Surgeons who shape bone for partial and total knee replacements need a handheld robotic bone-sculpting handpiece. The surgeon moves it freely by hand. A tracking camera follows it, and a control unit exposes the spinning bur only where the surgical plan allows cutting. A specialist maker will sell it through dealers, whose workshops must be able to replace worn parts without scrapping the grip. Theatre staff strip it for washing without tools. It is a premium product: accuracy and safety come before cost.

It must carry an existing surgical drill:
- 20 mm body, 5.95 mm straight attachment and 6 mm ball bur, 0.2 kg together
- 80,000 rpm, stalling at 0.05 N m
- a 9.97 mm collar with two opposed 2 mm pins, 16 mm across their tips
- a 13 mm cable leaving through a 45° elbow

The control unit supplies 24 V, 3 A (5 A peak) for positioning. The camera sees passive reflective markers and needs at least three.

| Need | Target or limit |
|---|---|
| Volume | 400 a year |
| Mass without cables | 600 g at most |
| Length without cables | 320 mm at most |
| Part held in the hand | 30 mm wide, 60 mm high at most |
| Bur tip beyond its shield, cutting | at least 8 mm |
| Bur tip behind the shield's mouth, safe | at least 1 mm |
| Speed of exposure | 100 mm/s |
| Force along the bur | 30 N working, 50 N peak |
| Bur's play along its axis | 0.2 mm at most |
| Side load on the shield's mouth | 50 N |
| Load on the marker carrier's far end | 30 N |
| Sideways tug on either cable at its exit | 50 N |
| Differences between marker distances | at least 3.5 mm |
| Sterilising | steam at 134 °C, after every operation |

**Design reasoning**

### Move the drill or move the shield

The surgeon rests the shield on bone with up to 50 N. If the shield moves, its drive has to push the hand away to cover the bur. I fix the shield, a tubular guard, and slide the whole drill inside it. The price is a moving mass of 0.2 kg and a moving cable.

In the middle position the 6 mm ball stands just clear of the guard's mouth. Four millimetres forward puts its tip 10 mm out; eight back puts it 2 mm inside. The full 12 mm takes 0.12 s at 100 mm/s.

### Two motors in one fist

The servo lies above the drill. Its 13 mm case sits 20.5 mm above the bur's axis, which leaves 3.15 mm of metal between the two troughs. The lead screw runs lower, at 15.1 mm. A servo in line with it would cut 1.4 mm into the drill's body. Raising the screw instead would lengthen the thrust's lever by 5.4 mm and make the front of the grip taller. A gear pair bridges the 5.4 mm: module 0.3, with 22 teeth driving 14.

A rack would be simpler, but tooth play would pass straight to the bur. Here 0.08 mm of play at the teeth turns the screw by 2.2°, which is 0.01 mm of travel on a 2 mm lead.

### What the servo delivers

At 100 mm/s the screw turns at 3,000 rpm and the motor, through its 18:1 gearhead, at 34,400 rpm. The motor's 8 mN m × 18 × 14/22, at an assumed gear efficiency of 0.74, gives 0.068 N m on the screw. The dry plastic nut then pushes with 84 N at a friction of 0.2 and 64 N at 0.3. The amplifier is set to stop at 3.7 A, which gives 3.7/3 of that.

I estimate the slide's drag at up to 20 N with the bur loaded sideways, still to be tested. So the nut must carry 70 N at peak. On about 80 mm² of flank at 0.71 m/s that is 0.62 MPa m/s, within the 1 that a filled bearing-grade PEEK bears.

Two 683 bearings carry the screw. Their steel blocks sit in pockets of the housing, whose end walls take the thrust. There is no brake, so the servo holds position. Above a friction of about 0.14 the screw also holds itself, so a power failure can leave the bur exposed, though the drill has stopped. The control unit must therefore store enough energy to retract it: at most 24 V × 5 A × 0.12 s, or 14 J. The brief promises no such reserve and the model doesn't have it, so cover after a power failure is missed. How the control unit stores this energy, and how it notices the failure in time, must be worked out with the buyer before release.

### Guiding a drill that is tugged by its cable

The attachment slides in two 8 mm PEEK bushes, 40.6 mm between centres, with 0.05 mm of play. They sit in a hardened 420 tube behind a PTFE wiper that keeps chips out.

At the rear, a 50 N tug on the drill cable acts 167 mm behind the rear bush. The guide, 98 mm behind that bush, sees about 85 N, and about 90 N with the drill retracted. Had the door formed half of this guide, its 12 N catch would have had to resist that. Instead two lips on the housing carry its trough on to 231°, and the door guides nothing.

The cable elbow also twists the drill: 50 N × 20.5 mm is 1.0 N m. A key on the carriage takes this in a groove of the housing. About 94 N on 3.1 mm² is 30 MPa, and none of it reaches the nut.

### A grip that opens for washing

A closed tube would be stiffer but could not be brushed out. The grip is a housing with a hinged door. The housing carries bur, guard, tracker and cables; the door only covers. Both are milled from 6061-T6 and anodised. At 400 a year a casting would still need all its bores machined, so its tooling earns little. Milling asks for rooms open to the parting face and for rounded ends, 2 mm in the main room.

The mechanism is open and drains. The servo is sealed by its own shaft seal, by O-rings at its cap and end plug and by the cable's gland.

### Locks that gloved fingers can work

The guard is held by three 1.5 mm balls under a sprung collar. Pulled back 3 mm, against 14 N (1.1 N/mm × 13 mm), the collar frees them. A screw thread would be simpler, but it holds debris and can be left loose.

The drill's two pins enter a retainer on the carriage and turn a quarter. A sprung sleeve then snaps over them. The drill cannot turn back until the door is open and the sleeve is pushed 2 mm forward.

### Seating the markers

Four markers still leave the camera three when a hand hides one. Their six distances run from 67.5 to 147.7 mm, and the closest two differ by 4.8 mm.

The titanium frame must come off for washing and return true. Two dowels 19 mm apart with 0.1 mm clearance would let it swing by 0.1/19, about 1 mm at the bur. Two thumbscrews therefore draw a groove in the frame onto a 90° vee on the housing. One off-centre dowel prevents reversed fitting. The frame is cut from plate by laser and then milled.

### Materials and processes for the rest

Most of the remaining metal pieces are turned or milled from bar, which suits 400 a year. The guard touches the patient and is 316. The lock collar, the support tube and both gears are hardened 420; most others are 303. Markers are the exception at 1,600 a year: their snap fingers and notches suit moulding, in polyphenylsulfone. They snap off, because repeated steam ages plastic and reflective film.

### Cables, assembly and service

The servo cable leaves straight through a sealed gland. The drill cable hangs slack and follows the 12 mm stroke.

The catch's spring and socket, the tracker's dowel and its thread inserts go into the housing first. The guard lock is built up separately, on a mount finished to suit this housing, then pressed in and pinned. The carriage, nut, screw and bearing blocks go in from the door side as one unit, held by four screws. The servo follows from the rear, then its cap and plug. The drill enters from the rear; the bur goes in from the front, so that its flutes never pass the wiper. For service, drill and servo come out first, then the slide. Nut and screw are replaced as a matched pair.

### Check against the brief

- **Volume:** suits these processes; not costed.
- **Mass:** met by estimate, about 500 g.
- **Length:** met, 283 mm with the drill retracted.
- **Part in the hand:** met, 25 mm wide and 52.9 mm high over hinges and tracker seat.
- **Exposure and cover:** met under power, 10 mm and 2 mm. Cover after a power failure is missed, as the control unit has no reserve to retract the bur.
- **Speed:** met at 34,400 rpm.
- **30 N working:** met by estimate. At a nut friction of 0.3 a 12:1 gearhead would leave only 22 N after drag, and the servo would have to draw on its peak current. With 18:1, 64 N less 20 N of drag and 2 N of drill weight leaves 42 N. The motor then turns at 34,400 rpm, so the gearhead is specified for 35,000 rpm.
- **50 N peak:** met by estimate. At a friction of 0.3, pointing straight up, where the drill's weight counts, a 12:1 gearhead would miss it by about 1 N even at 5 A. With 18:1, 64 N × 3.7/3 less 22 N leaves 57 N at 3.7 A. The amplifier stops there: at a friction of 0.2 the nut then carries 104 N, or 0.92 MPa m/s, where the full 5 A would load it with 140 N, or 1.24 MPa m/s.
- **Axial play:** without the drill's own, 0.09 mm new and 0.11 mm at the nut's wear limit. Each degree of gearhead backlash adds 0.009 mm; to be tested. Refitting the tracker can shift it by up to 0.1 mm along the bur, so it needs a registration check.
- **50 N on the guard:** to be tested. The moment of 5.4 N m changes the pressure in the nose ring by 38 MPa. The press fit grips with about 45 MPa at 0.03 mm of interference, but pieces made to H7/s6 and paired at random could have only 0.010 mm, and the edge would open at about 20 N. Each mount is therefore finished to suit its measured ring, with at least 0.03 mm of interference and, to spare the thin ring, no more than 0.039 mm. So spare mounts come oversize, and the dealer's workshop finishes them in the same way.
- **30 N on the marker frame:** met at the middle of its far edge. At the front thumbscrew's recess, 30 N × 79.5 mm on about 13 mm³, counting only the metal above the groove, is 183 MPa; the titanium yields at about 275. To be tested on an outer marker, where the lever grows to 93 mm and the load also twists the stem.
- **50 N on the servo cable:** met, under 20 MPa in cap and tail ring. At the cap's thread relief, 50 N × 32 mm on about 85 mm³ is 19 MPa; 6061-T6 yields at about 275.
- **50 N on the drill cable:** to be tested. I estimate 120 MPa in the lips and 0.35 mm of movement.
- **Marker distances:** met, 4.8 mm.
- **Steam:** to be tested, above all on markers and anodising. Polycarbonate won't last at 134 °C, so the markers are moulded in polyphenylsulfone, which costs more. Their self-adhesive reflectors have yet to prove themselves in the same steam.
- **Stripping without tools:** met for guard, bur, drill and tracker. The slide and the guard lock stay in the grip; whether they wash clean there is to be tested.
- **Replacing worn parts:** nut, screw, bearings, bushes and wiper come out. Not shown for the drill's rear guide and the key's groove, which are cut in the housing: their wear must be measured, and replaceable liners added if it would scrap the grip. The hinge pins sit sunk in blind holes and must be made removable.

Another weakness lies outside the table. At the drill's stall the bur sees 17 N sideways (0.05 N m / 3 mm), and the attachment's 68 mm overhang at full exposure alone bends by about 0.2 mm. The attachment's bend between the bushes, the shank's bend and the bushes' play add to that. This stays open: the buyer must say what cutting error the plan allows, and if the total exceeds it, the front bush must move nearer the bur.

design.py (build123d, millimetres) builds the pieces and their assembly, and ends with product, the parts list, where each made piece names the folder of its shop programs. Its other words: bodies: what moves as one, the first standing still; joins: how the copies of a body hold; joints: a tree, each at 0 in the pose drawn; holds_by: the pair that keeps a setting, or hand, or load; flexible: thin and springy; stops: copies that meet at the end of a range; couples: gears, screws, belts and cables; springs: their two ends; cables: drawn only; order: each copy with the way it comes from, and how far; show: about six seconds of the product at work; stands: false if it is held, hung or bolted down; mounted: what a wall, door or bench holds; bends: pressed aside as the other moves; yearly: how many are made in a year; spec: the ratings, loads, sizes and flows of such a product; drives: what moves each axis; tools: tool points with their payload; unit: two parts of one bought reducer or screw; tolerances: datums, sizes and fits that matter, by piece. Part 1 of 3:

FILE: design.py
"""Handheld robotic bone-sculpting handpiece: a servo slides a surgical drill to and fro inside a clamshell grip.

Handpiece axes: x along the bur toward the cables, from the grip's front face; z toward the tracker; the door on -y.
Round pieces are built along their own z, from their front end. Their profiles are (diameter, z) or (diameter, z, chamfer).
"""
import functools
import math

from build123d import *


# ---- Axes
TILT = 25
EXTEND, RETRACT = 4, 8  # stroke of the exposure slide, either way from a bur that stands just clear of the guard
SERVO_Z = 20.5
MODULE, GEAR_TEETH, PINION_TEETH, SHIFT, BACKLASH = 0.3, 22, 14, 0.3, 0.04
SCREW_Z = SERVO_Z - MODULE * (GEAR_TEETH + PINION_TEETH) / 2
LEAD, STARTS = 2, 2  # trapezoidal thread Tr5x2P1
GEARHEAD_RATIO = 18
PLAY, PRESS, LEAD_IN = 0.03, 0.02, 0.3  # on diameter: running clearance and interference; chamfer of mating edges
# Limits of the pressed spigots that carry the drill: the mount's count from its own housing's measured ring, the others are ISO 286
MOUNT_FIT, TUBE_R6, RETAINER_P6 = (0.03, 0.039), (0.019, 0.028), (0.018, 0.029)

# ---- Grip, outside: egg sections on one belly, each with its crown as (centre height, radius)
BELLY_R = 12.5
SCREW_CROWN, GEAR_CROWN, SERVO_CROWN = (15.5, 5.5), (22.5, 5), (SERVO_Z, 9)
RAMP_X, GEAR_X, SHOULDER_X, SHOULDER_RUN, GRIP_END = 33, 46, 55, 4, 129
BEAK_X, BEAK_LOW, BEAK_HIGH, BROW_X = -5, 5.3, 11.3, 8
BEAK_Y, CHEEK_Y, CHEEK_FROM, CHEEK_TO, CHEEK_R = 9.9, 11.6, 1.5, 6, 6
HEEL_X, HEEL_Z, HEEL_R, SWEEP_START, SWEEP_R, SWEEP_END_Z = 105, 0, 14, (108.5, 9), 42, 21
RIDGE_X, RIDGE_TOP, RIDGE_Y, RIDGE_FLAT, RIDGE_FOOT, RIDGE_BASE = 102.5, 34.5, 6, 23, 46, 26.5
BLEND, BROW_BLEND, RAMP_BLEND, SHOULDER_BLEND, RIDGE_BLEND = 0.8, 1.5, 4, 2, 2
HINGES_X, HINGE_Z, KNUCKLE_R = (35, 85.5), -14.9, 2
HINGE_BASE, HINGE_TIP, KNUCKLE_LENGTH, KNUCKLE_PLAY = 30, 22.5, 8, 0.1
HEEL_RELIEF = 0.6  # clears the cutter's radius at the root of the door's knuckle
PIN_D, PIN_SEAT, HINGE_PIN_LENGTH, HINGE_BORE = 2, 1.98, 16, 2.1  # ISO 2338 dowels, pressed into reamed holes
HINGE_MOUTH, HINGE_LEAD_D, HINGE_LEAD, HINGE_HOLE_DEPTH = 13.7, 2.2, 5.4, 21.4  # blind holes, each from its nearer end of the grip
HINGE_PIN_DEPTH = 20.7  # from the hole's mouth to the pin's tip
DOOR_SWING = 195  # the open door lies against the heels of the hinges
DOOR_GAP = 0.2  # frame and servo cap clamp on the housing alone
SEAT_HEIGHT, SEAT_GAP = 1.5, 0.3  # the housing's ridge ends in a 90 degree vee, which stands in a groove of the tracker frame

# ---- Grip, inside
ROOM_R, COLLAR_ROOM_R, SERVO_TROUGH_R = 10.8, 10.6, 7.25
# The drill's rear guide lies wholly in the housing: two lips carry its reamed, hard-anodised trough on past the parting face, to 231 degrees.
# A tug of 50 N on the cable moves the drill 0.35 toward the door and stresses the lips to 120 MPa; the door stays clear, and its catch holds only the door.
DRILL_TROUGH_R, DOOR_TROUGH_D, DOOR_TROUGH_Y = 10.1, 20.25, -0.4  # the door's trough lies off the axis, and keeps its wall at the hinge
LOW_LIP_X, LOW_LIP_REACH, LOW_LIP_BACK = 98, 2.5, -11.3  # behind the hinge's heel, where the open door bears with its whole wall
HIGH_LIP_X, HIGH_LIP_REACH, HIGH_LIP_EDGE, HIGH_LIP_BACK = 91, 6.5, 8.1, 12.2
HIGH_LIP_FALL, LIP_GAP, LIP_POCKET_CORNER = 1, 0.15, 1.6  # the upper lip's back falls away from the swinging door
# A key on the carriage runs in a groove of the housing and takes all torque about the bur: 2 N m presses its flank with 60 MPa.
TRACK_WIDTH, TRACK_FLOOR, TRACK_CORNER, TRACK_PLAY = 5, 11.4, 2.1, 0.06
SLIDE_KEY_TIP, SLIDE_KEY_FOOT, SLIDE_KEY_ROOT, SLIDE_KEY_SETBACK = 11.25, 9, 1.6, 1.3
NUT_ROOM_R, GEAR_ROOM_R, ROOM_CORNER, DEEP_CORNER = 4.8, 4.2, 1.5, 2  # depths of the rooms
RING_X, RING_END, RING_R, RING_FLAT, RING_BORE, RING_GAP = 7, 14, 8.3, 7.3, 11, 0.4
DOOR_ROOM_X, GEAR_ROOM_X, GEAR_ROOM_END, SERVO_TROUGH_X = 6.3, 47, 53, 54
TAIL_X, TAIL_D, TAIL_ROOM_D, TAIL_THREAD, TAIL_PITCH = 123, 16.2, 16.5, 15, 0.5  # the ring that the servo cap screws into
CATCH_Z, SOCKET_D, SOCKET_LENGTH, SOCKET_BORE, SOCKET_DEPTH = 31.2, 4.4, 2.2, 3, 3.9
STUD_D, STUD_SEAT, STUD_HEAD_D, STUD_NECK_D, STUD_REACH = 3, 4, 2.5, 2.1, 4.2
LATCH_BORE, LATCH_COIL, LATCH_POCKET = 2, 0.8, 0.9  # the canted-coil spring behind the socket

# ---- Guard and its lock
MOUTH_X, GUARD_END = -100, -3
GUARD_D, GUARD_NECK_D, GUARD_BORE, GUARD_SEAT = 10, 8.7, 6.6, 8.2
FLARE_LENGTH, FLARE_TAPER, GUARD_STEP, GUARD_SEAT_DEPTH = 6.5, 3.5, 50, 43.5
MOUTH_BORE, MOUTH_DEPTH, MOUTH_CHAMFER = 7.8, 7, 0.6  # the bur stays clear of the mouth up to 23 N of side load; the drill stalls at 17 N
VENT_D, VENT_Z, VENT_LENGTH, VENT_ANGLES = 1.5, 13, 4.5, (90, 210, 330)
MOUNT_X, MOUNT_D, MOUNT_RIM_D, MOUNT_RIM, MOUNT_BORE, MOUNT_REAR_BORE = -15, 12.3, 13.2, 0.8, 10.05, 8
MOUNT_PRESS = 0.03
TUBE_X, TUBE_END, TUBE_BORE = -45, 6, 6.3
BUSH_BORE, BUSH_D, BUSH_LENGTH, BUSH_PLAY = 6, 7, 8, 0.05  # the attachment slides in two PEEK bushes and touches no steel
WIPER_LENGTH, WIPER_LIP, WIPER_BEVEL, WIPER_BORE, WIPER_GRIP = 2.4, 1, 0.3, 6.05, 0.04  # its lip scrapes the attachment ahead of the bushes
WIPER_GROOVE_D, WIPER_GROOVE, WIPER_GROOVE_WIDTH = 7.4, 0.8, 1.1  # its rib lies in the tube's mouth, and the attachment keeps it there
BALL_D, BALLS, BALL_X, GROOVE_D, GROOVE_FLOOR = 1.5, 3, -12.2, 9.3, 0.7
BALL_HOLE_D, BALL_DROP, BALL_PILOT = 1.55, 0.02, 1.2  # each hole ends in a round seat, open 1.3 to the bore, that keeps its ball in
LOCK_CONE = 30  # the collar's cone wedges neither on the balls nor on the mount's rim, up to a friction of 0.57
COLLAR_X, COLLAR_D, COLLAR_NOSE_D, COLLAR_CONE, COLLAR_TRAVEL = -15.3, 20.5, 14.4, 6.8, 3
COLLAR_BORE, COLLAR_MOUTH, SKIRT_D, SKIRT_ROOT, SPRING_POCKET_D, SPRING_POCKET_ROOT, SPRING_X = 12.4, 13.5, 17, 0.8, 15.4, 0.4, -5
# The spring is coiled within 0.3 and grows by 0.15 with the collar back: at worst it clears its pocket by 0.15 and the barrel by 0.2.
SPRING_D, SPRING_WIRE, SPRING_COILS, SPRING_FREE = 14.8, 1, 3, 22  # it takes 14 N on the collar to free the guard
KNURL_DEPTH, COLLAR_TEETH, KNOB_TEETH = 0.09, 40, 24  # diamond knurls, drawn shallow
MOUNT_PIN_LENGTH = 4

# ---- Lead screw and its bearings
BLOCK_D, BLOCK_LENGTH, BLOCK_WALL, BLOCK_HOLE, BLOCK_GAP = 8.6, 7, 1, 5.6, 0.25
TAB_THICK, TAB_LENGTH, TAB_REACH, TAB_ROOT, TAB_CORNER = 1.2, 6, 7.7, 0.8, 0.9
TAB_SCREW_Z, TAB_SCREW_PITCH, TAB_SCREW_LENGTH, FRONT_TAP_DEPTH = 6.1, 3.2, 4, 4
FRONT_TAB_X, REAR_TAB_X = RING_END - TAB_LENGTH, 40
REAR_TAB_END = REAR_TAB_X + TAB_LENGTH
POCKET_CORNER = 0.8  # each tab lies in a pocket of the housing, whose end sets the screw's axis and whose outer wall takes its thrust
HEAD_POCKET_X, HEAD_POCKET_DEPTH, HEAD_POCKET_CORNER = REAR_TAB_X - 0.2, 1.9, 1.7  # in the door, for the rear block's screws
BEARING_BORE, BEARING_D, BEARING_WIDTH, BEARING_SHOULDER_D = 3, 7, 3, 4.3  # 683: the amplifier allows 104 N of thrust, which counts half and so takes about half the static rating
BLOCK_BORE = BEARING_D + 0.01  # the outer rings slide in by hand
SHIM_D, SHIM_BORE, SHIM_THICK = 6.8, 5.8, 0.2  # picked to leave the screw 0.01 of end float at most
SCREW_D, SCREW_ROOT, SCREW_SHOULDER_D, SCREW_SHOULDER, CENTRE_HOLE = 5, 3.7, 3.6, 1, 1.6
THREAD_ANGLE, THREAD_PLAY, THREAD_CLEAR = 30, 0.04, 0.3  # the nut is matched to its screw, and floats 0.06 each way across it; the carriage's key takes up at 0.04
GEARS_X, GEAR_WIDTH = 47.5, 4.5
PINION_HRC, GEAR_HRC = 52, 48
PINION_BORE, SHAFT_D, FLAT_DEPTH = 2, 3, 0.2

# ---- Carriage and drill lock
CARRIAGE_X, CARRIAGE_THICK, CARRIAGE_R, CARRIAGE_EYE_R, CARRIAGE_BORE = FRONT_TAB_X + BLOCK_LENGTH + EXTEND, 5.5, 10.25, 4.3, 13
NUT_D = BLOCK_D  # its rear face meets the rear block's rim at the end of the stroke
# The carriage's eye is clamped all round between the nut's shoulder and a threaded ring: the 104 N that the amplifier allows stress the nut's nose to 10 MPa.
NUT_SEAT, NUT_MOUNT_PITCH, NUT_RING_THICK, NUT_RING_SLOT, NUT_RING_SLOT_DEPTH = 7, 0.5, 2.5, 1, 0.6
NUT_FLAT, LEDGE_HEIGHT, LEDGE_THICK = 3.7, 1.5, 1  # the nut's flat lies on a ledge of the carriage, which takes the screw's torque
RETAINER_D, RETAINER_HEAD_D, RETAINER_BORE, RETAINER_END, RETAINER_PIN_LENGTH = 14, 15.4, 10, 39.5, 5
LUG_X, LUG_D, LUG_REACH, ENTRY_SLOT, LOCK_TURN = 33.5, 2, 8, 2.5, 90
SLEEVE_X, SLEEVE_END, SLEEVE_D, SLEEVE_BORE, SLEEVE_POCKET, SLEEVE_TRAVEL = 28, 40.5, 20.5, 14.1, 17.4, 2
LAND_END, LOCK_NOTCH, LOCK_NOTCH_REACH, LOCK_NOTCH_CORNER = 34.3, 2.1, 8.6, 0.8  # two notches in the sleeve's land snap over the lugs
SLEEVE_RESERVE = 0.4  # the sleeve rests on the lugs, this far short of the retainer's head, which stops it when the drill is out
KEY_X, KEY_ANGLE, KEY_LENGTH, KEYWAY_WIDTH, KEYWAY_DEPTH = 30.3, 315, 4, 2.1, 1  # a pin in a keyway keeps the sleeve from turning
WAVE_D, WAVE_BORE, WAVE_STRIP, WAVE_TURNS, WAVES = 19.4, 15.8, 0.15, 3, 3.5

# ---- Servo
SERVO_D, SERVO_X, GEARHEAD_LENGTH, MOTOR_END = 13, 60, 18, 132
ENCODER_D, ENCODER_END, CONNECTOR_D, CONNECTOR_X, CONNECTOR_END = 12, 137, 7, 135.2, 139.5
FACE_SCREW_R, FACE_SCREW_ANGLES, FACE_SCREW_SEAT = 4.75, (0, 90, 180), 2
ADAPTER_X, ADAPTER_END, ADAPTER_BORE, ADAPTER_SCREW_X, ADAPTER_SCREW_DROP = 54.5, 62, 4, 57.3, 4.5
ADAPTER_SCREW_SEAT, ADAPTER_SCREW_LENGTH = 1, 10
ADAPTER_GROOVE_X, ADAPTER_GROOVE_WIDTH, ADAPTER_GROOVE_D = 56.8, 1.5, 14
SEAL_CORD, SEAL_DEPTH, SEAL_WIDTH, PLUG_SEAL_D = 1, 0.8, 1.3, 11  # O-rings and their grooves
CAP_D, CAP_BORE, CAP_END, CAP_SCREW_X, CAP_SCREW_ANGLES, CAP_SCREW_SINK = 18, 13.1, 146.5, 143.7, (0, 120, 240), 1.1
CAP_MOUTH, CAP_STEP_X, CAP_STEP = 14, 141.6, 0.8  # the plug's O-ring passes the screw holes untouched
PLUG_X, PLUG_END, PLUG_TIP_D, PLUG_THREAD, PLUG_PITCH = 139, 149.5, 13, 9, 0.75
PLUG_ROOM_D, PLUG_ROOM, PLUG_BORE, PLUG_THREAD_DEPTH = 9, 3, 6.7, 4.5  # the plug slides along the cable's jacket
PLUG_TAP_DEPTH, PLUG_HOLE_DEPTH = 2.6, 3.15  # the screws' holes lie outside the seal and are blind
RELIEF_D, RELIEF_LENGTH, RELIEF_FLATS, RELIEF_STUD, SERVO_CABLE_D = 12, 11.5, 11, 3, 6.5

# ---- Drill
DRILL_D, DRILL_X, DRILL_NOSE_D, DRILL_TAPER, DRILL_SEAM_X, END_RING_X, ELBOW_X = 20, 47, 16, 9.5, 121.5, 132, 141.7
END_RING_D, ELBOW_ANGLE, ELBOW_FIRST, ELBOW_SECOND, CABLE_NUT_LENGTH, DRILL_CABLE_D = 20.8, 45, 7, 15, 14, 13
DRILL_BEARINGS_X, STATOR_X, STATOR_LENGTH, CHUCK_X = (56, 114), 63, 48, 36
ATTACHMENT_X, ATTACHMENT_STEP_D, ATTACHMENT_BORE, SHANK_BUSHES_X = -90, 7.6, 4.4, (-84, -44, -4)
BUR_D, BUR_X, BUR_SHANK, BUR_END, BUR_FLUTES = 6, -103, 2.35, 49, 8
BUR_LATCH_X, BUR_LATCH_D = 37.5, 1.75

# ---- Tracker: its own origin lies under the stem's centre line
STEM_Y, FRAME_THICK, STEM_WIDTH, ARM_WIDTH, BOSS_D, FRAME_CHAMFER = RIDGE_Y / 2, 6, 8, 4, 10.4, 0.6
MARKERS = [(139, 0), (71.5, 0), (3, -44), (0, 50)]  # no two of their six distances lie within 4.5, so that the camera tells them apart
FORK_X, BOW_X, WINDOW_END_R, FRAME_CORNER = 92, 13.5, 6, 2.2
THUMBSCREW_PITCH = 19
DOWEL_X, DOWEL_LENGTH, DOWEL_SEAT, DOWEL_HOLE = RIDGE_X - 4.8, 6, 4, 2.1  # the dowel stands off centre, so that the frame seats one way only
INSERT_D, INSERT_LENGTH, INSERT_MOUTH = 3.65, 4.5, 3.7  # DIN 8140 wire inserts for the thumbscrews
SHANK_D, KEEPER_THREAD = 2.3, 1.5  # a thumbscrew's thin shank hangs captive in a short thread of the frame
KNOB_D, KNOB_HEIGHT, KNOB_NECK_D, KNOB_NECK, KNOB_FOOT_D, THUMBSCREW_LENGTH = 8.5, 4.6, 4.6, 3.2, 6, 11
POST_D, POST_WAIST_D, POST_FLANGE_D, POST_FLANGE, POST_FLATS, POST_STUD = 3.5, 2.7, 6, 0.8, 5, 5
MARKER_D, MARKER_TOP_D, MARKER_NECK_D, MARKER_LOW, MARKER_HIGH, MARKER_WALL = 23, 21.4, 8.2, 3.2, 9.2, 1.2
MARKER_RIM_D, FINGER_D, FINGER_ROOT, BARB_D, BARB_Z, FINGER_SLIT = 20.8, 5.7, 1.1, 2.8, 6.2, 1.4  # snap fingers: 2.5 % of strain, 15 N on and 25 N off
NOTCH_WIDTH, NOTCH_HEIGHT, NOTCHES, FILM_D, FILM_THICK, MARKER_ROOT, FINGER_FILLET = 4.4, 3.6, 4, 11.2, 0.3, 0.35, 0.2

# ---- Threads: (diameter, pitch, clearance hole, head's counterbore)
M1_6, M2, M3 = (1.6, 0.35, 1.8, 3.3), (2, 0.4, 2.2, 4), (3, 0.5, 3.4, 6)
UNDERCUT, UNDERCUT_DEPTH = 0.8, 0.35  # relief between a thread and its shoulder
DRILL_POINT = 118

# ---- Places that follow from the sizes
CARRIAGE_END = CARRIAGE_X + CARRIAGE_THICK
NUT_END = REAR_TAB_END - BLOCK_LENGTH - RETRACT
NUT_X = CARRIAGE_X + 0.1
LEDGE_Z, RING_RECESS_Z = SCREW_Z - NUT_FLAT - PLAY / 2, SCREW_Z - NUT_D / 2 - 0.2
PITCH, PITCH_D = LEAD / STARTS, SCREW_D - LEAD / STARTS / 2
TRACK_X, TRACK_END = RING_END + 0.1, CARRIAGE_END + RETRACT + TRACK_CORNER + 0.4
LIP_POCKETS = [(LOW_LIP_X, LOW_LIP_BACK - LIP_GAP, LOW_LIP_REACH + LIP_GAP), (HIGH_LIP_X, HIGH_LIP_BACK + LIP_GAP, HIGH_LIP_REACH + LIP_GAP)]
ATTACHMENT_D, WIPER_X, BUSHES_X = BUSH_BORE - BUSH_PLAY, TUBE_X - WIPER_LIP, (TUBE_X + WIPER_LENGTH, TUBE_END - BUSH_LENGTH)
TAB_SCREWS = [(x + (TAB_LENGTH + k * TAB_SCREW_PITCH) / 2, SCREW_Z + side * TAB_SCREW_Z) for x, side in ((FRONT_TAB_X, -1), (REAR_TAB_X, 1)) for k in (-1, 1)]
BEARINGS_X = (FRONT_TAB_X + BLOCK_WALL + SHIM_THICK, REAR_TAB_END - BLOCK_WALL - BEARING_WIDTH)
SCREW_X = BEARINGS_X[0] - LEAD_IN
THREAD_X, THREAD_END = BEARINGS_X[0] + BEARING_WIDTH + SCREW_SHOULDER, BEARINGS_X[1] - SCREW_SHOULDER
THUMBSCREWS_X = [RIDGE_X + k * THUMBSCREW_PITCH / 2 for k in (-1, 1)]
HINGE_HOLES = [(x - way_in * HINGE_MOUTH, way_in) for x, way_in in zip(HINGES_X, (1, -1))]
FRAME_TOP, SEAT_TOP, SEAT_FOOT = RIDGE_TOP + FRAME_THICK, RIDGE_TOP + SEAT_HEIGHT, RIDGE_TOP - DOOR_GAP
SEAT_WIDTH, SEAT_DEPTH = RIDGE_Y - 2 * DOOR_GAP, SEAT_HEIGHT + SEAT_GAP  # the frame's groove, at its mouth
INSERT_Z = FRAME_TOP - THUMBSCREW_LENGTH
MOUNT_PIN_X, TUBE_SEAT_X = (RING_X + RING_END) / 2, (GUARD_END + TUBE_END) / 2
DOWEL_DEPTH = SEAT_HEIGHT + DOWEL_LENGTH - DOWEL_SEAT + 0.3
BALL_R = (COLLAR_BORE - BALL_D) / 2
BALL_ANGLES = [90 + k * 360 / BALLS for k in range(BALLS)]
BALL_HOLE_DEPTH = (MOUNT_D + BALL_D) / 2 - BALL_R + BALL_DROP
CONE_RUN = 1 / (2 * math.tan(math.radians(LOCK_CONE)))  # length of the cone for each mm of diameter
CATCH_HOLES = [(SOCKET_D, SOCKET_LENGTH), (LATCH_BORE + 2 * LATCH_COIL, SOCKET_LENGTH + LATCH_POCKET), (SOCKET_BORE, SOCKET_DEPTH)]
LATCH_Y = SOCKET_LENGTH + LATCH_COIL / 2
ADAPTER_SCREW_Z = SERVO_Z - ADAPTER_SCREW_DROP
GEAR_TURN, PINION_TURN = -90, 90 + 180 / PINION_TEETH
NUT_PHASE = (THREAD_X + PITCH / 2 - LEAD * PINION_TURN / 360 - NUT_X) % PITCH  # where the nut's groove crosses +x
LUG_Z, LUG_SLOT = LUG_X - PLAY / 2 - CARRIAGE_X, LUG_D + PLAY  # the lugs lie against the slots' rear walls
ENTRY_Z, RETAINER_HEAD_X = LUG_Z - LUG_SLOT / 2, LAND_END + SLEEVE_RESERVE
KEYWAY_ENDS = (KEY_X - CARRIAGE_X - SLEEVE_TRAVEL + (KEYWAY_WIDTH - PIN_D) / 2, KEY_X - CARRIAGE_X + SLEEVE_RESERVE + 0.1)
COLLAR_KNURL, KNOB_KNURL = (COLLAR_CONE, -COLLAR_X - 0.4), (KNOB_NECK + 0.4, KNOB_NECK + KNOB_HEIGHT - 0.5)
LOCK_NOTCH_Z = LUG_X - LUG_D / 2 - SLEEVE_X
MOTOR_X = SERVO_X + GEARHEAD_LENGTH
WINDING_X, WINDING_END = MOTOR_X + 6, MOTOR_END - 8
CABLE_NUT_PLACE = Pos(0, 0, ELBOW_FIRST) * Rot(ELBOW_ANGLE, 0, 0) * Pos(0, 0, ELBOW_SECOND)


def from_front(front, *corners):
    """A profile whose corners are given along the handpiece, measured from the piece's own front end."""
    return [(d, x - front, *rest) for d, x, *rest in corners]


def undercut(d, shoulder):
    return [(d, shoulder - UNDERCUT), (d - 2 * UNDERCUT_DEPTH, shoulder - UNDERCUT), (d - 2 * UNDERCUT_DEPTH, shoulder)]


# ---- Profiles of the turned pieces: the outside from front to rear, then the inside from rear to front
GUARD = from_front(
    MOUTH_X, (GUARD_D, MOUTH_X, MOUTH_CHAMFER), (GUARD_D, MOUTH_X + FLARE_LENGTH), (GUARD_NECK_D, MOUTH_X + FLARE_LENGTH + FLARE_TAPER),
    (GUARD_NECK_D, MOUTH_X + GUARD_STEP), (GUARD_D - PLAY, MOUTH_X + GUARD_STEP + 1.3), (GUARD_D - PLAY, GUARD_END, 0.4),
    (GUARD_SEAT, GUARD_END, LEAD_IN), (GUARD_SEAT, GUARD_END - GUARD_SEAT_DEPTH), (GUARD_BORE, GUARD_END - GUARD_SEAT_DEPTH - 0.8),
    (GUARD_BORE, MOUTH_X + MOUTH_DEPTH + 0.4), (MOUTH_BORE, MOUTH_X + MOUTH_DEPTH), (MOUTH_BORE, MOUTH_X, 0.2))
GROOVE_TOP = GROOVE_FLOOR + GUARD_D - GROOVE_D
GUARD_GROOVE = from_front(MOUTH_X, (GUARD_D, BALL_X - GROOVE_TOP / 2), (GROOVE_D, BALL_X - GROOVE_FLOOR / 2),
                          (GROOVE_D, BALL_X + GROOVE_FLOOR / 2), (GUARD_D, BALL_X + GROOVE_TOP / 2))
SUPPORT_TUBE = from_front(
    TUBE_X, (GUARD_SEAT - PLAY, TUBE_X, 0.2), (GUARD_SEAT - PLAY, GUARD_END + 0.2), (GUARD_SEAT + PRESS, GUARD_END + 0.5),
    (GUARD_SEAT + PRESS, TUBE_END, 0.2), (BUSH_D, TUBE_END, 0.15), (BUSH_D, BUSHES_X[1]), (TUBE_BORE, BUSHES_X[1]),
    (TUBE_BORE, BUSHES_X[0] + BUSH_LENGTH), (BUSH_D, BUSHES_X[0] + BUSH_LENGTH), (BUSH_D, TUBE_X, 0.15))
WIPER_RIB_X = TUBE_X + WIPER_GROOVE + PLAY
WIPER_RIB_END = WIPER_RIB_X + WIPER_GROOVE_WIDTH - 2 * PLAY
WIPER = from_front(
    WIPER_X, (BUSH_D - PLAY, WIPER_X, WIPER_BEVEL), (BUSH_D - PLAY, WIPER_RIB_X), (WIPER_GROOVE_D - PLAY, WIPER_RIB_X),
    (WIPER_GROOVE_D - PLAY, WIPER_RIB_END), (BUSH_D - PLAY, WIPER_RIB_END), (BUSH_D - PLAY, BUSHES_X[0] - 0.1), (WIPER_BORE, BUSHES_X[0] - 0.1),
    (WIPER_BORE, TUBE_X), (ATTACHMENT_D - WIPER_GRIP, WIPER_X + 0.4), (ATTACHMENT_D - WIPER_GRIP, WIPER_X))
GUARD_MOUNT = from_front(
    MOUNT_X, (MOUNT_RIM_D, MOUNT_X, 0.2), (MOUNT_RIM_D, MOUNT_X + MOUNT_RIM), (MOUNT_D, MOUNT_X + MOUNT_RIM + (MOUNT_RIM_D - MOUNT_D) * CONE_RUN),
    (MOUNT_D, RING_X), (RING_BORE + MOUNT_PRESS, RING_X), (RING_BORE + MOUNT_PRESS, RING_END, LEAD_IN),
    (MOUNT_REAR_BORE, RING_END, LEAD_IN), (MOUNT_REAR_BORE, TUBE_END + 3), (GUARD_BORE, TUBE_END + 1), (GUARD_BORE, TUBE_END),
    (GUARD_SEAT, TUBE_END), (GUARD_SEAT, GUARD_END, 0.2), (MOUNT_BORE, GUARD_END), (MOUNT_BORE, MOUNT_X, 0.4))
COLLAR_SEAT_X = MOUNT_X + MOUNT_RIM + (MOUNT_RIM_D - COLLAR_BORE) * CONE_RUN
LOCK_COLLAR = from_front(
    COLLAR_X, (COLLAR_NOSE_D, COLLAR_X), (COLLAR_D, COLLAR_X + COLLAR_CONE), (COLLAR_D, 0, 0.4), (SKIRT_D, 0), (SKIRT_D, RING_X - COLLAR_TRAVEL),
    (SPRING_POCKET_D, RING_X - COLLAR_TRAVEL, 0.2), (SPRING_POCKET_D, SPRING_X), (COLLAR_BORE, SPRING_X), (COLLAR_BORE, COLLAR_SEAT_X),
    (COLLAR_MOUTH, COLLAR_SEAT_X - (COLLAR_MOUTH - COLLAR_BORE) * CONE_RUN), (COLLAR_MOUTH, COLLAR_X))
LEAD_SCREW = from_front(
    SCREW_X, (0, SCREW_X + CENTRE_HOLE / 2), (CENTRE_HOLE, SCREW_X), (BEARING_BORE, SCREW_X, 0.2),
    (BEARING_BORE, THREAD_X - SCREW_SHOULDER), (SCREW_SHOULDER_D, THREAD_X - SCREW_SHOULDER),
    (SCREW_SHOULDER_D, THREAD_X), (SCREW_D, THREAD_X + 0.7), (SCREW_D, THREAD_END - 0.7), (SCREW_SHOULDER_D, THREAD_END),
    (SCREW_SHOULDER_D, BEARINGS_X[1]), (BEARING_BORE, BEARINGS_X[1]), (BEARING_BORE, GEARS_X, 0.2), (PINION_BORE - PLAY, GEARS_X),
    (PINION_BORE - PLAY, GEARS_X + GEAR_WIDTH, 0.2), (0, GEARS_X + GEAR_WIDTH))
NUT_THREAD_END = CARRIAGE_X + NUT_RING_THICK + 2 * NUT_MOUNT_PITCH
NUT = from_front(
    NUT_X, (NUT_SEAT, NUT_X, LEAD_IN), (NUT_SEAT, NUT_THREAD_END), (NUT_SEAT - PLAY, NUT_THREAD_END), (NUT_SEAT - PLAY, CARRIAGE_END), (NUT_D, CARRIAGE_END),
    (NUT_D, NUT_END, 0.2), (SCREW_ROOT + THREAD_CLEAR, NUT_END, LEAD_IN), (SCREW_ROOT + THREAD_CLEAR, NUT_X, LEAD_IN))
NUT_RING = [(NUT_D, 0, 0.1), (NUT_D, NUT_RING_THICK, 0.1), (NUT_SEAT, NUT_RING_THICK), (NUT_SEAT, 0)]
RETAINER = from_front(
    CARRIAGE_X, (CARRIAGE_BORE + PRESS, CARRIAGE_X, LEAD_IN), (CARRIAGE_BORE + PRESS, CARRIAGE_END), (RETAINER_D, CARRIAGE_END), (RETAINER_D, RETAINER_HEAD_X),
    (RETAINER_HEAD_D, RETAINER_HEAD_X), (RETAINER_HEAD_D, RETAINER_END, LEAD_IN), (RETAINER_BORE, RETAINER_END, 0.6), (RETAINER_BORE, CARRIAGE_X, LEAD_IN))
RETAINER_SLEEVE = from_front(
    SLEEVE_X, (SLEEVE_D, SLEEVE_X, LEAD_IN), (SLEEVE_D, SLEEVE_END, 0.5), (SLEEVE_POCKET, SLEEVE_END, 0.5), (SLEEVE_POCKET, LAND_END),
    (SLEEVE_BORE, LAND_END, 0.2), (SLEEVE_BORE, SLEEVE_X, LEAD_IN))
ADAPTER_D = 2 * SERVO_TROUGH_R - PLAY
SERVO_ADAPTER = from_front(
    ADAPTER_X, (ADAPTER_D, ADAPTER_X, 1), (ADAPTER_D, ADAPTER_END, 0.2), (SERVO_D + PLAY, ADAPTER_END, 0.2), (SERVO_D + PLAY, SERVO_X),
    (ADAPTER_BORE, SERVO_X), (ADAPTER_BORE, ADAPTER_X))
CAP_SEAL_X, PLUG_SEAL_X = GRIP_END + 0.8, PLUG_X + 1
SERVO_CAP = from_front(
    TAIL_X, (TAIL_THREAD, TAIL_X, LEAD_IN), *undercut(TAIL_THREAD, GRIP_END), (CAP_D, GRIP_END, 0.2), (CAP_D, CAP_END, 0.2),
    (CAP_MOUTH, CAP_END, LEAD_IN), (CAP_MOUTH, CAP_STEP_X + CAP_STEP), (CAP_BORE, CAP_STEP_X), (CAP_BORE, TAIL_X, LEAD_IN))
PLUG_NOSE_D, PLUG_D, PLUG_FLOOR_X = CAP_BORE - PLAY, CAP_MOUTH - PLAY, PLUG_END - PLUG_THREAD_DEPTH
END_PLUG = from_front(
    PLUG_X, (PLUG_NOSE_D, PLUG_X, LEAD_IN), (PLUG_NOSE_D, CAP_STEP_X + 0.2), (PLUG_D, CAP_STEP_X + 0.2 + CAP_STEP),
    (PLUG_D, CAP_END), (CAP_D, CAP_END), (CAP_D, CAP_END + 0.5), (PLUG_TIP_D, PLUG_END),
    (PLUG_THREAD, PLUG_END), (PLUG_THREAD, PLUG_FLOOR_X + 1.5 * PLUG_PITCH), (PLUG_THREAD - PLUG_PITCH, PLUG_FLOOR_X + 1.5 * PLUG_PITCH),
    (PLUG_THREAD - PLUG_PITCH, PLUG_FLOOR_X), (PLUG_BORE, PLUG_FLOOR_X), (PLUG_BORE, PLUG_X + PLUG_ROOM, 0.2),
    (PLUG_ROOM_D, PLUG_X + PLUG_ROOM), (PLUG_ROOM_D, PLUG_X, LEAD_IN))
CATCH_STUD = [(0, -STUD_SEAT), (STUD_D + PRESS, -STUD_SEAT, LEAD_IN), (STUD_D + PRESS, 0), (STUD_HEAD_D, 0.2), (STUD_HEAD_D, LATCH_Y - 0.9),
              (STUD_NECK_D, LATCH_Y - 0.4), (STUD_NECK_D, LATCH_Y + 0.1), (STUD_HEAD_D, LATCH_Y + 0.45), (STUD_HEAD_D, STUD_REACH - 0.8),
              (STUD_HEAD_D - 0.9, STUD_REACH), (0, STUD_REACH)]
CATCH_SOCKET = [(SOCKET_D + PRESS, 0), (SOCKET_D + PRESS, SOCKET_LENGTH, 0.2), (SOCKET_BORE, SOCKET_LENGTH), (SOCKET_BORE, 0, LEAD_IN)]
SHANK_Z = INSERT_LENGTH - THUMBSCREW_LENGTH
THUMBSCREW = [(0, -THUMBSCREW_LENGTH), (M3[0], -THUMBSCREW_LENGTH, 0.4), (M3[0], SHANK_Z), (SHANK_D, SHANK_Z + UNDERCUT_DEPTH),
              (SHANK_D, 0), (KNOB_FOOT_D, 0), (KNOB_FOOT_D, 0.4), (KNOB_NECK_D, 1.2),
              (KNOB_NECK_D, KNOB_NECK), (KNOB_D, KNOB_NECK, 0.4), (KNOB_D, KNOB_NECK + KNOB_HEIGHT, 0.5), (0, KNOB_NECK + KNOB_HEIGHT)]
POST_WAIST_Z = POST_FLANGE + BARB_Z
MARKER_POST = [(0, -POST_STUD), (M3[0], -POST_STUD, 0.4), *undercut(M3[0], 0), (POST_FLANGE_D, 0), (POST_FLANGE_D, POST_FLANGE), (POST_D, POST_FLANGE),
               (POST_D, POST_WAIST_Z - 1.3), (POST_WAIST_D, POST_WAIST_Z - 0.9), (POST_WAIST_D, POST_WAIST_Z - 0.05), (POST_D, POST_WAIST_Z + 0.4),
               (POST_D, POST_WAIST_Z + 0.6), (POST_D - 1, POST_WAIST_Z + 1.4), (0, POST_WAIST_Z + 1.4)]
MARKER_LEDGE = MARKER_LOW + MARKER_WALL
MARKER_CAP = [(MARKER_D, MARKER_LOW), (MARKER_TOP_D, MARKER_HIGH), (FILM_D + 0.6, MARKER_HIGH), (FILM_D + 0.1, MARKER_HIGH - FILM_THICK),
              (0, MARKER_HIGH - FILM_THICK), (0, MARKER_HIGH - FILM_THICK - 1.1), (MARKER_TOP_D - 2, MARKER_HIGH - FILM_THICK - 1.1),
              (MARKER_RIM_D - 1, MARKER_LEDGE), (MARKER_RIM_D, MARKER_LEDGE), (MARKER_RIM_D + 0.1, MARKER_LOW)]
MARKER_BASE = [(MARKER_NECK_D, 0), (MARKER_NECK_D + 0.5, MARKER_WALL), (13, MARKER_LOW), (MARKER_RIM_D, MARKER_LOW), (MARKER_RIM_D - 0.1, MARKER_LEDGE),
               (12, MARKER_LEDGE), (FINGER_D + 1.1, FINGER_ROOT + 0.9), (FINGER_D + 0.9, FINGER_ROOT), (FINGER_D, FINGER_ROOT), (FINGER_D - 0.1, BARB_Z + 0.3),
               (POST_D + 0.1, BARB_Z + 0.3), (POST_D + 0.05, BARB_Z), (BARB_D, BARB_Z), (BARB_D, BARB_Z - 0.2), (POST_D + 0.05, BARB_Z - 1), (POST_D + 0.15, 0, LEAD_IN)]


# ---- Sketches
def chamfered(profile):
    """The profile as (radius, z) corners, with its chamfers drawn out."""
    corners = [Vector(d / 2, z) for d, z, *_ in profile]
    points = []
    for k, corner in enumerate(corners):
        neighbours = (corners[k - 1], corners[(k + 1) % len(corners)])
        points += [corner + (other - corner).normalized() * profile[k][2] for other in neighbours] if len(profile[k]) > 2 else [corner]
    return [(p.X, p.Y) for p in points]


def half_section(profile):
    with BuildSketch(Plane.XZ) as sketch:
        with BuildLine():
            Polyline(*chamfered(profile), close=True)
        make_face()
    return sketch.sketch


def ring_section(outside, inside, start, end):
    return half_section([(outside, start), (outside, end), (inside, end), (inside, start)])


def egg(plane, belly, height, crown, flat_bottom=False):
    """Two circles, one above the other, joined by their tangents."""
    lean = math.asin((belly - crown) / height)
    low = (belly * math.cos(lean), belly * math.sin(lean))
    high = (crown * math.cos(lean), height + crown * math.sin(lean))
    with BuildSketch(plane) as sketch:
        with BuildLine():
            Line(low, high)
            ThreePointArc(high, (0, height + crown), (-high[0], high[1]))
            Line((-high[0], high[1]), (-low[0], low[1]))
            if flat_bottom:
                Line((-low[0], low[1]), low)
            else:
                ThreePointArc((-low[0], low[1]), (0, -belly), low)
        make_face()
    return sketch.sketch


def across(x):
    return Plane.YZ.offset(x)


def round_at(x, radius, height=0):
    with BuildSketch(Plane((x, 0, height), x_dir=(0, 0, 1), z_dir=(1, 0, 0))) as sketch:
        Circle(radius)
    return sketch.sketch


def radial(angle, z, radius):
    """A plane on a round piece's side, facing outward."""
    outward = Vector(1, 0).rotate(Axis.Z, angle)
    return Plane(outward * radius + Vector(0, 0, z), x_dir=(0, 0, 1), z_dir=outward)


def drilled(diameter, depth):
    """A blind hole down -z that ends in the drill's point."""
    tip = depth + diameter / 2 / math.tan(math.radians(DRILL_POINT / 2))
    with BuildPart() as hole:
        revolve(half_section([(0, 0), (diameter, 0), (diameter, -depth), (0, -tip)]))
    return hole.part


def flatted(diameter):
    """A shaft's section with one flat."""
    with BuildSketch() as sketch:
        Circle(diameter / 2)
        with Locations((diameter / 2 - FLAT_DEPTH, 0)):
            Rectangle(diameter, diameter, align=(Align.MIN, Align.CENTER), mode=Mode.SUBTRACT)
    return sketch.sketch


def knurl(diameter, start, end, teeth):
    """The dents of a diamond knurl, in staggered rows between two heights."""
    pitch = math.pi * diameter / teeth
    rows = int(2 * (end - start) / pitch) - 1
    first = (start + end) / 2 - (rows - 1) * pitch / 4
    with BuildPart() as dents:
        with Locations(*[radial((k + row / 2) * 360 / teeth, first + row * pitch / 2, diameter / 2) for row in range(rows) for k in range(teeth)]):
            Box(pitch / 2, pitch / 2, 2 * KNURL_DEPTH, rotation=(0, 0, 45))
    return dents.part


def tip_diameter(teeth, shift):
    return MODULE * (teeth + 2 + 2 * shift)


def spur_outline(teeth, shift):
    """Involute teeth of 20 degrees, the first on +x."""
    pressure = math.radians(20)
    pitch, tip = MODULE * teeth / 2, tip_diameter(teeth, shift) / 2
    base, root = pitch * math.cos(pressure), tip - 2.25 * MODULE
    thickness = MODULE * (math.pi / 2 + 2 * shift * math.tan(pressure)) - BACKLASH

    def flank(radius, side, tooth):
        roll = math.acos(min(base / radius, 1))
        half = thickness / (2 * pitch) + math.tan(pressure) - pressure - math.tan(roll) + roll
        return Vector(radius, 0).rotate(Axis.Z, tooth * 360 / teeth + side * math.degrees(half))

    radii = [root + (tip - root) * k / 5 for k in range(6)]
    with BuildSketch() as sketch:
        with BuildLine():
            for tooth in range(teeth):
                for side in (-1, 1):
                    Spline(*[flank(r, side, tooth) for r in radii])
                RadiusArc(flank(tip, -1, tooth), flank(tip, 1, tooth), -tip)
                RadiusArc(flank(root, 1, tooth), flank(root, -1, tooth + 1), -root)
        make_face()
    return sketch.sketch


def groove_width(depth):
    """The trapezoidal thread's groove, at a depth below its pitch line."""
    return (PITCH + THREAD_PLAY) / 2 - 2 * depth * math.tan(math.radians(THREAD_ANGLE / 2))


def thread_turn(root, mouth):
    """One turn of one groove, between two diameters, from z = 0 on +x."""
    narrow, wide = groove_width(abs(root - PITCH_D) / 2) / 2, groove_width(-abs(mouth - PITCH_D) / 2) / 2
    with BuildPart() as turn:
        sweep(half_section([(root, -narrow), (mouth, -wide), (mouth, wide), (root, narrow)]), Helix(LEAD, LEAD, PITCH_D / 2, mode=Mode.PRIVATE), is_frenet=True)
    return turn.part


# ---- The grip
@functools.cache
def grip_skin():
    """The outside of housing and door together, without the ridge."""
    with BuildPart() as skin:
        add(nose())
        add(hump())
        add(shoulders())
        with BuildSketch(Plane.XZ):  # side outline: the beak, and the heel that sweeps up under the servo
            with BuildLine():
                Polyline((0, BEAK_LOW - ROOM_CORNER), (0, -2 * BELLY_R), (HEEL_X, -2 * BELLY_R), (HEEL_X, HEEL_Z))
                RadiusArc((HEEL_X, HEEL_Z), SWEEP_START, HEEL_R)
                RadiusArc(SWEEP_START, (GRIP_END, SWEEP_END_Z), SWEEP_R)
                Polyline((GRIP_END, SWEEP_END_Z), (GRIP_END, RIDGE_TOP), (BEAK_X, RIDGE_TOP), (BEAK_X, BEAK_LOW), (-ROOM_CORNER, BEAK_LOW))
                RadiusArc((-ROOM_CORNER, BEAK_LOW), (0, BEAK_LOW - ROOM_CORNER), ROOM_CORNER)
            make_face()
        extrude(amount=2 * BELLY_R, both=True, mode=Mode.INTERSECT)
        extrude(round_at(HEEL_X, SERVO_CROWN[1], SERVO_Z), GRIP_END - HEEL_X)
        with BuildSketch():  # cheeks for finger and thumb
            with BuildLine():
                Polyline((CHEEK_TO + CHEEK_R, CHEEK_Y + CHEEK_R), (BEAK_X, CHEEK_Y + CHEEK_R), (BEAK_X, BEAK_Y), (CHEEK_FROM, CHEEK_Y), (CHEEK_TO, CHEEK_Y))
                RadiusArc((CHEEK_TO, CHEEK_Y), (CHEEK_TO + CHEEK_R, CHEEK_Y + CHEEK_R), -CHEEK_R)
            make_face()
            mirror(about=Plane.XZ)
        extrude(amount=BELLY_R, both=True, mode=Mode.SUBTRACT)
    return skin.part


def nose():
    """The front section, over the lead screw, with its sloping brow."""
    rise = Vector(BROW_X - BEAK_X, 0, sum(SCREW_CROWN) - BEAK_HIGH).normalized()
    brow = Plane((BEAK_X, 0, BEAK_HIGH), z_dir=(-rise.Z, 0, rise.X))
    start = BEAK_X - 4 * BELLY_R
    with BuildPart() as front:
        extrude(egg(across(start), BELLY_R, *SCREW_CROWN), SHOULDER_X + SHOULDER_RUN - start, dir=(1, 0, 0))
        split(bisect_by=brow, keep=Keep.BOTTOM)
        fillet(front.faces().filter_by(brow).edges(), BROW_BLEND)
    return front.part


def hump():
    """The middle section, over the gears, with the ramp that leads up to it."""
    section = egg(across(GEAR_X), BELLY_R, *GEAR_CROWN, flat_bottom=True)
    ramp = Vector(RAMP_X - GEAR_X, 0, sum(SCREW_CROWN) - sum(GEAR_CROWN))
    with BuildPart() as middle:
        extrude(section, SHOULDER_X + SHOULDER_RUN - GEAR_X, dir=(1, 0, 0))
        extrude(section, 1.2 * ramp.length, dir=ramp.normalized())
        fillet(middle.edges().filter_by_position(Axis.X, GEAR_X - 0.1, GEAR_X + 0.1).sort_by(Axis.Z)[1:], RAMP_BLEND)
    return middle.part


def shoulders():
    """The rear section, over the servo."""
    with BuildPart() as rear:
        extrude(egg(across(SHOULDER_X), BELLY_R, *SERVO_CROWN), GRIP_END - SHOULDER_X, dir=(1, 0, 0))
        loft([egg(across(SHOULDER_X - run), BELLY_R - run, SERVO_Z, SERVO_CROWN[1] - run) for run in (0, SHOULDER_RUN)], ruled=True)
        fillet(rear.edges().filter_by_position(Axis.X, SHOULDER_X - 0.1, SHOULDER_X + 0.1), SHOULDER_BLEND)
    return rear.part


def ridge(top):
    flat = RIDGE_FOOT - (RIDGE_FOOT - RIDGE_FLAT) * (top - RIDGE_BASE) / (RIDGE_TOP - RIDGE_BASE)
    with BuildPart() as block:
        with BuildSketch(Plane.XZ):
            Polygon((RIDGE_X - RIDGE_FOOT / 2, RIDGE_BASE), (RIDGE_X + RIDGE_FOOT / 2, RIDGE_BASE), (RIDGE_X + flat / 2, top), (RIDGE_X - flat / 2, top), align=None)
        extrude(amount=RIDGE_Y, both=True)
        fillet([e for e in block.edges() if e.center().Z > RIDGE_BASE + 1 and abs(e.center().Y) > 1], BLEND)
    return block.part


def blind_room(section, length, corner=ROOM_CORNER):
    """A room whose end, at the section, keeps the cutter's radius."""
    with BuildPart() as room:
        extrude(section, length, dir=(1, 0, 0))
        fillet(room.faces().sort_by(Axis.X)[0].edges(), corner)
    return room.part

def grip_shell(ridge_top, trough_r, trough_y=0):
    """Skin and ridge, less the rooms that housing and door share."""
    with BuildPart() as shell:
        add(grip_skin())
        add(ridge(ridge_top))
        fillet(shell.edges(Select.NEW), RIDGE_BLEND)
        extrude(round_at(BEAK_X, COLLAR_ROOM_R), RING_X - BEAK_X, mode=Mode.SUBTRACT)
        add(blind_room(egg(across(RING_END), ROOM_R, SCREW_Z, NUT_ROOM_R), GEAR_ROOM_X - RING_END, DEEP_CORNER), mode=Mode.SUBTRACT)
        extrude(egg(across(GEAR_ROOM_X), ROOM_R, SERVO_Z, GEAR_ROOM_R), GEAR_ROOM_END - GEAR_ROOM_X, dir=(1, 0, 0), mode=Mode.SUBTRACT)
        extrude(round_at(GEAR_ROOM_END, GEAR_ROOM_R, SERVO_Z), SERVO_TROUGH_X - GEAR_ROOM_END, mode=Mode.SUBTRACT)
        extrude(Pos(0, trough_y) * round_at(GEAR_ROOM_END, trough_r), GRIP_END - GEAR_ROOM_END, mode=Mode.SUBTRACT)
        extrude(round_at(SERVO_TROUGH_X, SERVO_TROUGH_R, SERVO_Z), GRIP_END - SERVO_TROUGH_X, mode=Mode.SUBTRACT)
    return shell.part


def knuckle_section(x, side):
    """A knuckle on its web. On the housing (side 1) the web runs on into a square heel, which stops the open door."""
    foot = HINGE_Z - KNUCKLE_R * (side > 0)
    with BuildSketch(across(x)) as sketch:
        with Locations((0, HINGE_Z)):
            Circle(KNUCKLE_R)
        with Locations((side * KNUCKLE_R / 2, foot)):
            Rectangle(KNUCKLE_R, 0.5 - BELLY_R - foot, align=(Align.CENTER, Align.MIN))
    return sketch.sketch


def hinge_lugs(x):
    with BuildPart() as lugs:
        extrude(knuckle_section(x, 1), HINGE_BASE / 2, both=True)
        with BuildSketch(Plane.XZ) as outline:
            Polygon((x - HINGE_TIP / 2, HINGE_Z - KNUCKLE_R), (x + HINGE_TIP / 2, HINGE_Z - KNUCKLE_R),
                    (x + HINGE_BASE / 2, 0.5 - BELLY_R), (x - HINGE_BASE / 2, 0.5 - BELLY_R), align=None)
            with Locations((x, HINGE_Z)):
                Rectangle(KNUCKLE_LENGTH + 2 * KNUCKLE_PLAY, 4 * KNUCKLE_R, mode=Mode.SUBTRACT)
            chamfer(outline.vertices().group_by(Axis.Y)[0].sort_by(Axis.X)[1:3], HEEL_RELIEF)
        extrude(amount=KNUCKLE_R, both=True, mode=Mode.INTERSECT)
    return lugs.part


def parting(y=0, side=1):
    """A plane on the parting face, looking out of the housing (side 1) or the door (side -1); its axes are x and side * z."""
    return Plane((0, y, 0), x_dir=(1, 0, 0), z_dir=(0, -side, 0))


def track_outline():
    """The groove for the carriage's key."""
    with BuildSketch() as outline, Locations((TRACK_X, 0)):
        RectangleRounded(TRACK_END - TRACK_X, TRACK_WIDTH, TRACK_CORNER, align=(Align.MIN, Align.CENTER))
    return outline.sketch


@functools.cache
def housing_body():
    """The housing before its vee is cut and its holes are drilled."""
    with BuildPart() as housing:
        add(grip_shell(SEAT_TOP, DRILL_TROUGH_R))
        split(bisect_by=parting(), keep=Keep.BOTTOM)
        with BuildSketch(across(LOW_LIP_X)):  # lips of the drill's rear guide
            Rectangle(LOW_LIP_REACH, -LOW_LIP_BACK, align=Align.MAX)
            Circle(DRILL_TROUGH_R, mode=Mode.SUBTRACT)
        extrude(amount=HEEL_X - LOW_LIP_X)
        with BuildSketch(across(HIGH_LIP_X)):
            Polygon((0, HIGH_LIP_EDGE), (0, HIGH_LIP_BACK), (-HIGH_LIP_REACH, HIGH_LIP_BACK - HIGH_LIP_FALL), (-HIGH_LIP_REACH, HIGH_LIP_EDGE), align=None)
            Circle(DRILL_TROUGH_R, mode=Mode.SUBTRACT)
        extrude(amount=HEEL_X - HIGH_LIP_X)
        with BuildSketch(across(RING_X)):  # nose ring
            Circle(RING_R)
            with Locations((0, RING_FLAT)):
                Rectangle(2 * RING_R, RING_R, align=(Align.CENTER, Align.MIN), mode=Mode.SUBTRACT)
        extrude(amount=RING_END - RING_X)
        with BuildSketch(across(TAIL_X)), Locations((0, SERVO_Z)):  # tail ring: a side pull of 50 N on the cable stresses it to 15 MPa
            Circle(TAIL_D / 2)
            Circle(SERVO_TROUGH_R, mode=Mode.SUBTRACT)
        extrude(amount=GRIP_END - TAIL_X)
        add(blind_room(round_at(RING_X, NUT_ROOM_R, SCREW_Z), CARRIAGE_X - RING_X), mode=Mode.SUBTRACT)
        with BuildSketch(parting()):  # pockets for the tabs of the bearing blocks
            with Locations((FRONT_TAB_X, SCREW_Z - TAB_REACH)):
                RectangleRounded(CARRIAGE_X - FRONT_TAB_X, TAB_REACH, POCKET_CORNER, align=Align.MIN)
            with Locations((REAR_TAB_END, SCREW_Z + TAB_REACH)):
                RectangleRounded(TAB_LENGTH + PLAY, TAB_REACH, POCKET_CORNER, align=Align.MAX)
        extrude(amount=-TAB_THICK, mode=Mode.SUBTRACT)
        extrude(parting() * track_outline(), -TRACK_FLOOR, mode=Mode.SUBTRACT)
        for x in HINGES_X:
            add(hinge_lugs(x))
    return housing.part


def make_housing():
    with BuildPart() as housing:
        add(housing_body())
        extrude(round_at(RING_X, RING_BORE / 2), RING_END - RING_X, mode=Mode.SUBTRACT)
        with Locations(Plane(across(RING_X).origin, z_dir=(-1, 0, 0))):
            CounterSinkHole(RING_BORE / 2, RING_BORE / 2 + 0.2, 1, 90)
        extrude(round_at(GRIP_END, TAIL_THREAD / 2, SERVO_Z), TAIL_X - 2 * TAIL_PITCH - GRIP_END, mode=Mode.SUBTRACT)
        with Locations(parting(-RING_R)), Locations((MOUNT_PIN_X, 0)):
            Hole(PIN_SEAT / 2, MOUNT_PIN_LENGTH)
        with Locations(parting()):
            with Locations(*TAB_SCREWS[:2]):
                Hole(M1_6[0] / 2, TAB_THICK + FRONT_TAP_DEPTH)
            with Locations(*TAB_SCREWS[2:]):
                Hole(M1_6[0] / 2, BELLY_R)
            with Locations((ADAPTER_SCREW_X, ADAPTER_SCREW_Z)):
                Hole(M2[0] / 2, BELLY_R)
            with Locations((RIDGE_X, CATCH_Z)):
                for diameter, depth in CATCH_HOLES:
                    add(drilled(diameter, depth), mode=Mode.SUBTRACT)
        with BuildSketch(across(RIDGE_X)), Locations((0, SEAT_FOOT), (RIDGE_Y, SEAT_FOOT)):  # flanks of the tracker's seat
            Polygon((0, 0), (STEM_Y, STEM_Y), (-STEM_Y, STEM_Y), align=None)
        extrude(amount=RIDGE_FOOT / 2, both=True, mode=Mode.SUBTRACT)
        with Locations((0, STEM_Y, SEAT_TOP)):
            with Locations(*[(x, 0) for x in THUMBSCREWS_X]):
                CounterBoreHole(INSERT_D / 2, INSERT_MOUTH / 2, SEAT_TOP - SEAT_FOOT, SEAT_TOP - RIDGE_BASE + 1)
            with Locations((DOWEL_X, 0)):
                Hole(PIN_SEAT / 2, DOWEL_SEAT)
        for x, way_in in HINGE_HOLES:
            with Locations(Plane((x, 0, HINGE_Z), z_dir=(-way_in, 0, 0))):
                add(drilled(HINGE_LEAD_D, HINGE_LEAD), mode=Mode.SUBTRACT)
                add(drilled(PIN_SEAT, HINGE_HOLE_DEPTH), mode=Mode.SUBTRACT)
    return housing.part


@functools.cache
def door_body():
    """The door before its holes are drilled."""
    with BuildPart() as door:
        add(grip_shell(RIDGE_TOP, DOOR_TROUGH_D / 2, DOOR_TROUGH_Y))
        split(bisect_by=parting(), keep=Keep.TOP)
        split(bisect_by=Plane.XY.offset(RIDGE_TOP - DOOR_GAP), keep=Keep.BOTTOM)
        split(bisect_by=across(GRIP_END - DOOR_GAP), keep=Keep.BOTTOM)
        extrude(round_at(TAIL_X - DOOR_GAP, TAIL_ROOM_D / 2, SERVO_Z), GRIP_END - TAIL_X, mode=Mode.SUBTRACT)
        add(blind_room(egg(across(DOOR_ROOM_X), RING_R + RING_GAP, SCREW_Z, BLOCK_D / 2 + BLOCK_GAP), CARRIAGE_X - DOOR_ROOM_X), mode=Mode.SUBTRACT)
        with BuildSketch(parting()), Locations((HEAD_POCKET_X, SCREW_Z)):
            RectangleRounded(GEARS_X + 3 - HEAD_POCKET_X, TAB_REACH + BLOCK_GAP, HEAD_POCKET_CORNER, align=Align.MIN)
        extrude(amount=HEAD_POCKET_DEPTH, mode=Mode.SUBTRACT)
        for x, back, depth in LIP_POCKETS:
            with BuildSketch(parting()), Locations(((x + HEEL_X) / 2, back / 2)):
                RectangleRounded(HEEL_X - x + 2 * LIP_POCKET_CORNER, abs(back), LIP_POCKET_CORNER)
            extrude(amount=depth, mode=Mode.SUBTRACT)
        for x in HINGES_X:
            extrude(knuckle_section(x, -1), KNUCKLE_LENGTH / 2, both=True)
    return door.part


def make_door():
    with BuildPart() as door:
        add(door_body())
        with Locations(parting(side=-1)), Locations((RIDGE_X, -CATCH_Z)):
            Hole(STUD_D / 2, STUD_SEAT)
        for x in HINGES_X:
            extrude(round_at(x, HINGE_BORE / 2, HINGE_Z), KNUCKLE_LENGTH, both=True, mode=Mode.SUBTRACT)
    return door.part


def make_catch_stud():
    """The seat is knurled, so that it stays in the aluminium under steam; the socket's is too."""
    with BuildPart() as stud:
        revolve(half_section(CATCH_STUD))
    return stud.part


def make_catch_socket():
    with BuildPart() as socket:
        revolve(half_section(CATCH_SOCKET))
    return socket.part


# ---- Guard and its lock
def make_guard():
    with BuildPart() as guard:
        revolve(half_section(GUARD))
        revolve(half_section(GUARD_GROOVE), mode=Mode.SUBTRACT)
        with BuildSketch(*[radial(angle, VENT_Z, GUARD_BORE / 2 - 1) for angle in VENT_ANGLES]):  # vents for the chips
            SlotOverall(VENT_LENGTH, VENT_D)
        extrude(amount=GUARD_D, mode=Mode.SUBTRACT)
    return guard.part


def make_support_tube():
    with BuildPart() as tube:
        revolve(half_section(SUPPORT_TUBE))
        revolve(ring_section(WIPER_GROOVE_D, BUSH_BORE, WIPER_GROOVE, WIPER_GROOVE + WIPER_GROOVE_WIDTH), mode=Mode.SUBTRACT)
    return tube.part


def make_wiper():
    """A thin PTFE ring that is folded into its groove."""
    with BuildPart() as wiper:
        revolve(half_section(WIPER))
    return wiper.part


def ball_seat():
    with BuildPart() as seat:
        Cylinder(BALL_HOLE_D / 2, BALL_HOLE_DEPTH, align=(Align.CENTER, Align.CENTER, Align.MAX))
        fillet(seat.edges().sort_by(Axis.Z)[0], BALL_D / 2)
    return seat.part


def make_guard_mount():
    with BuildPart() as mount:
        revolve(half_section(GUARD_MOUNT))
        with Locations(*[radial(angle, BALL_X - MOUNT_X, MOUNT_D / 2) for angle in BALL_ANGLES]):
            add(ball_seat(), mode=Mode.SUBTRACT)
        with Locations(radial(180, MOUNT_PIN_X - MOUNT_X, MOUNT_D / 2)):
            Hole(PIN_SEAT / 2, 3)
    return mount.part
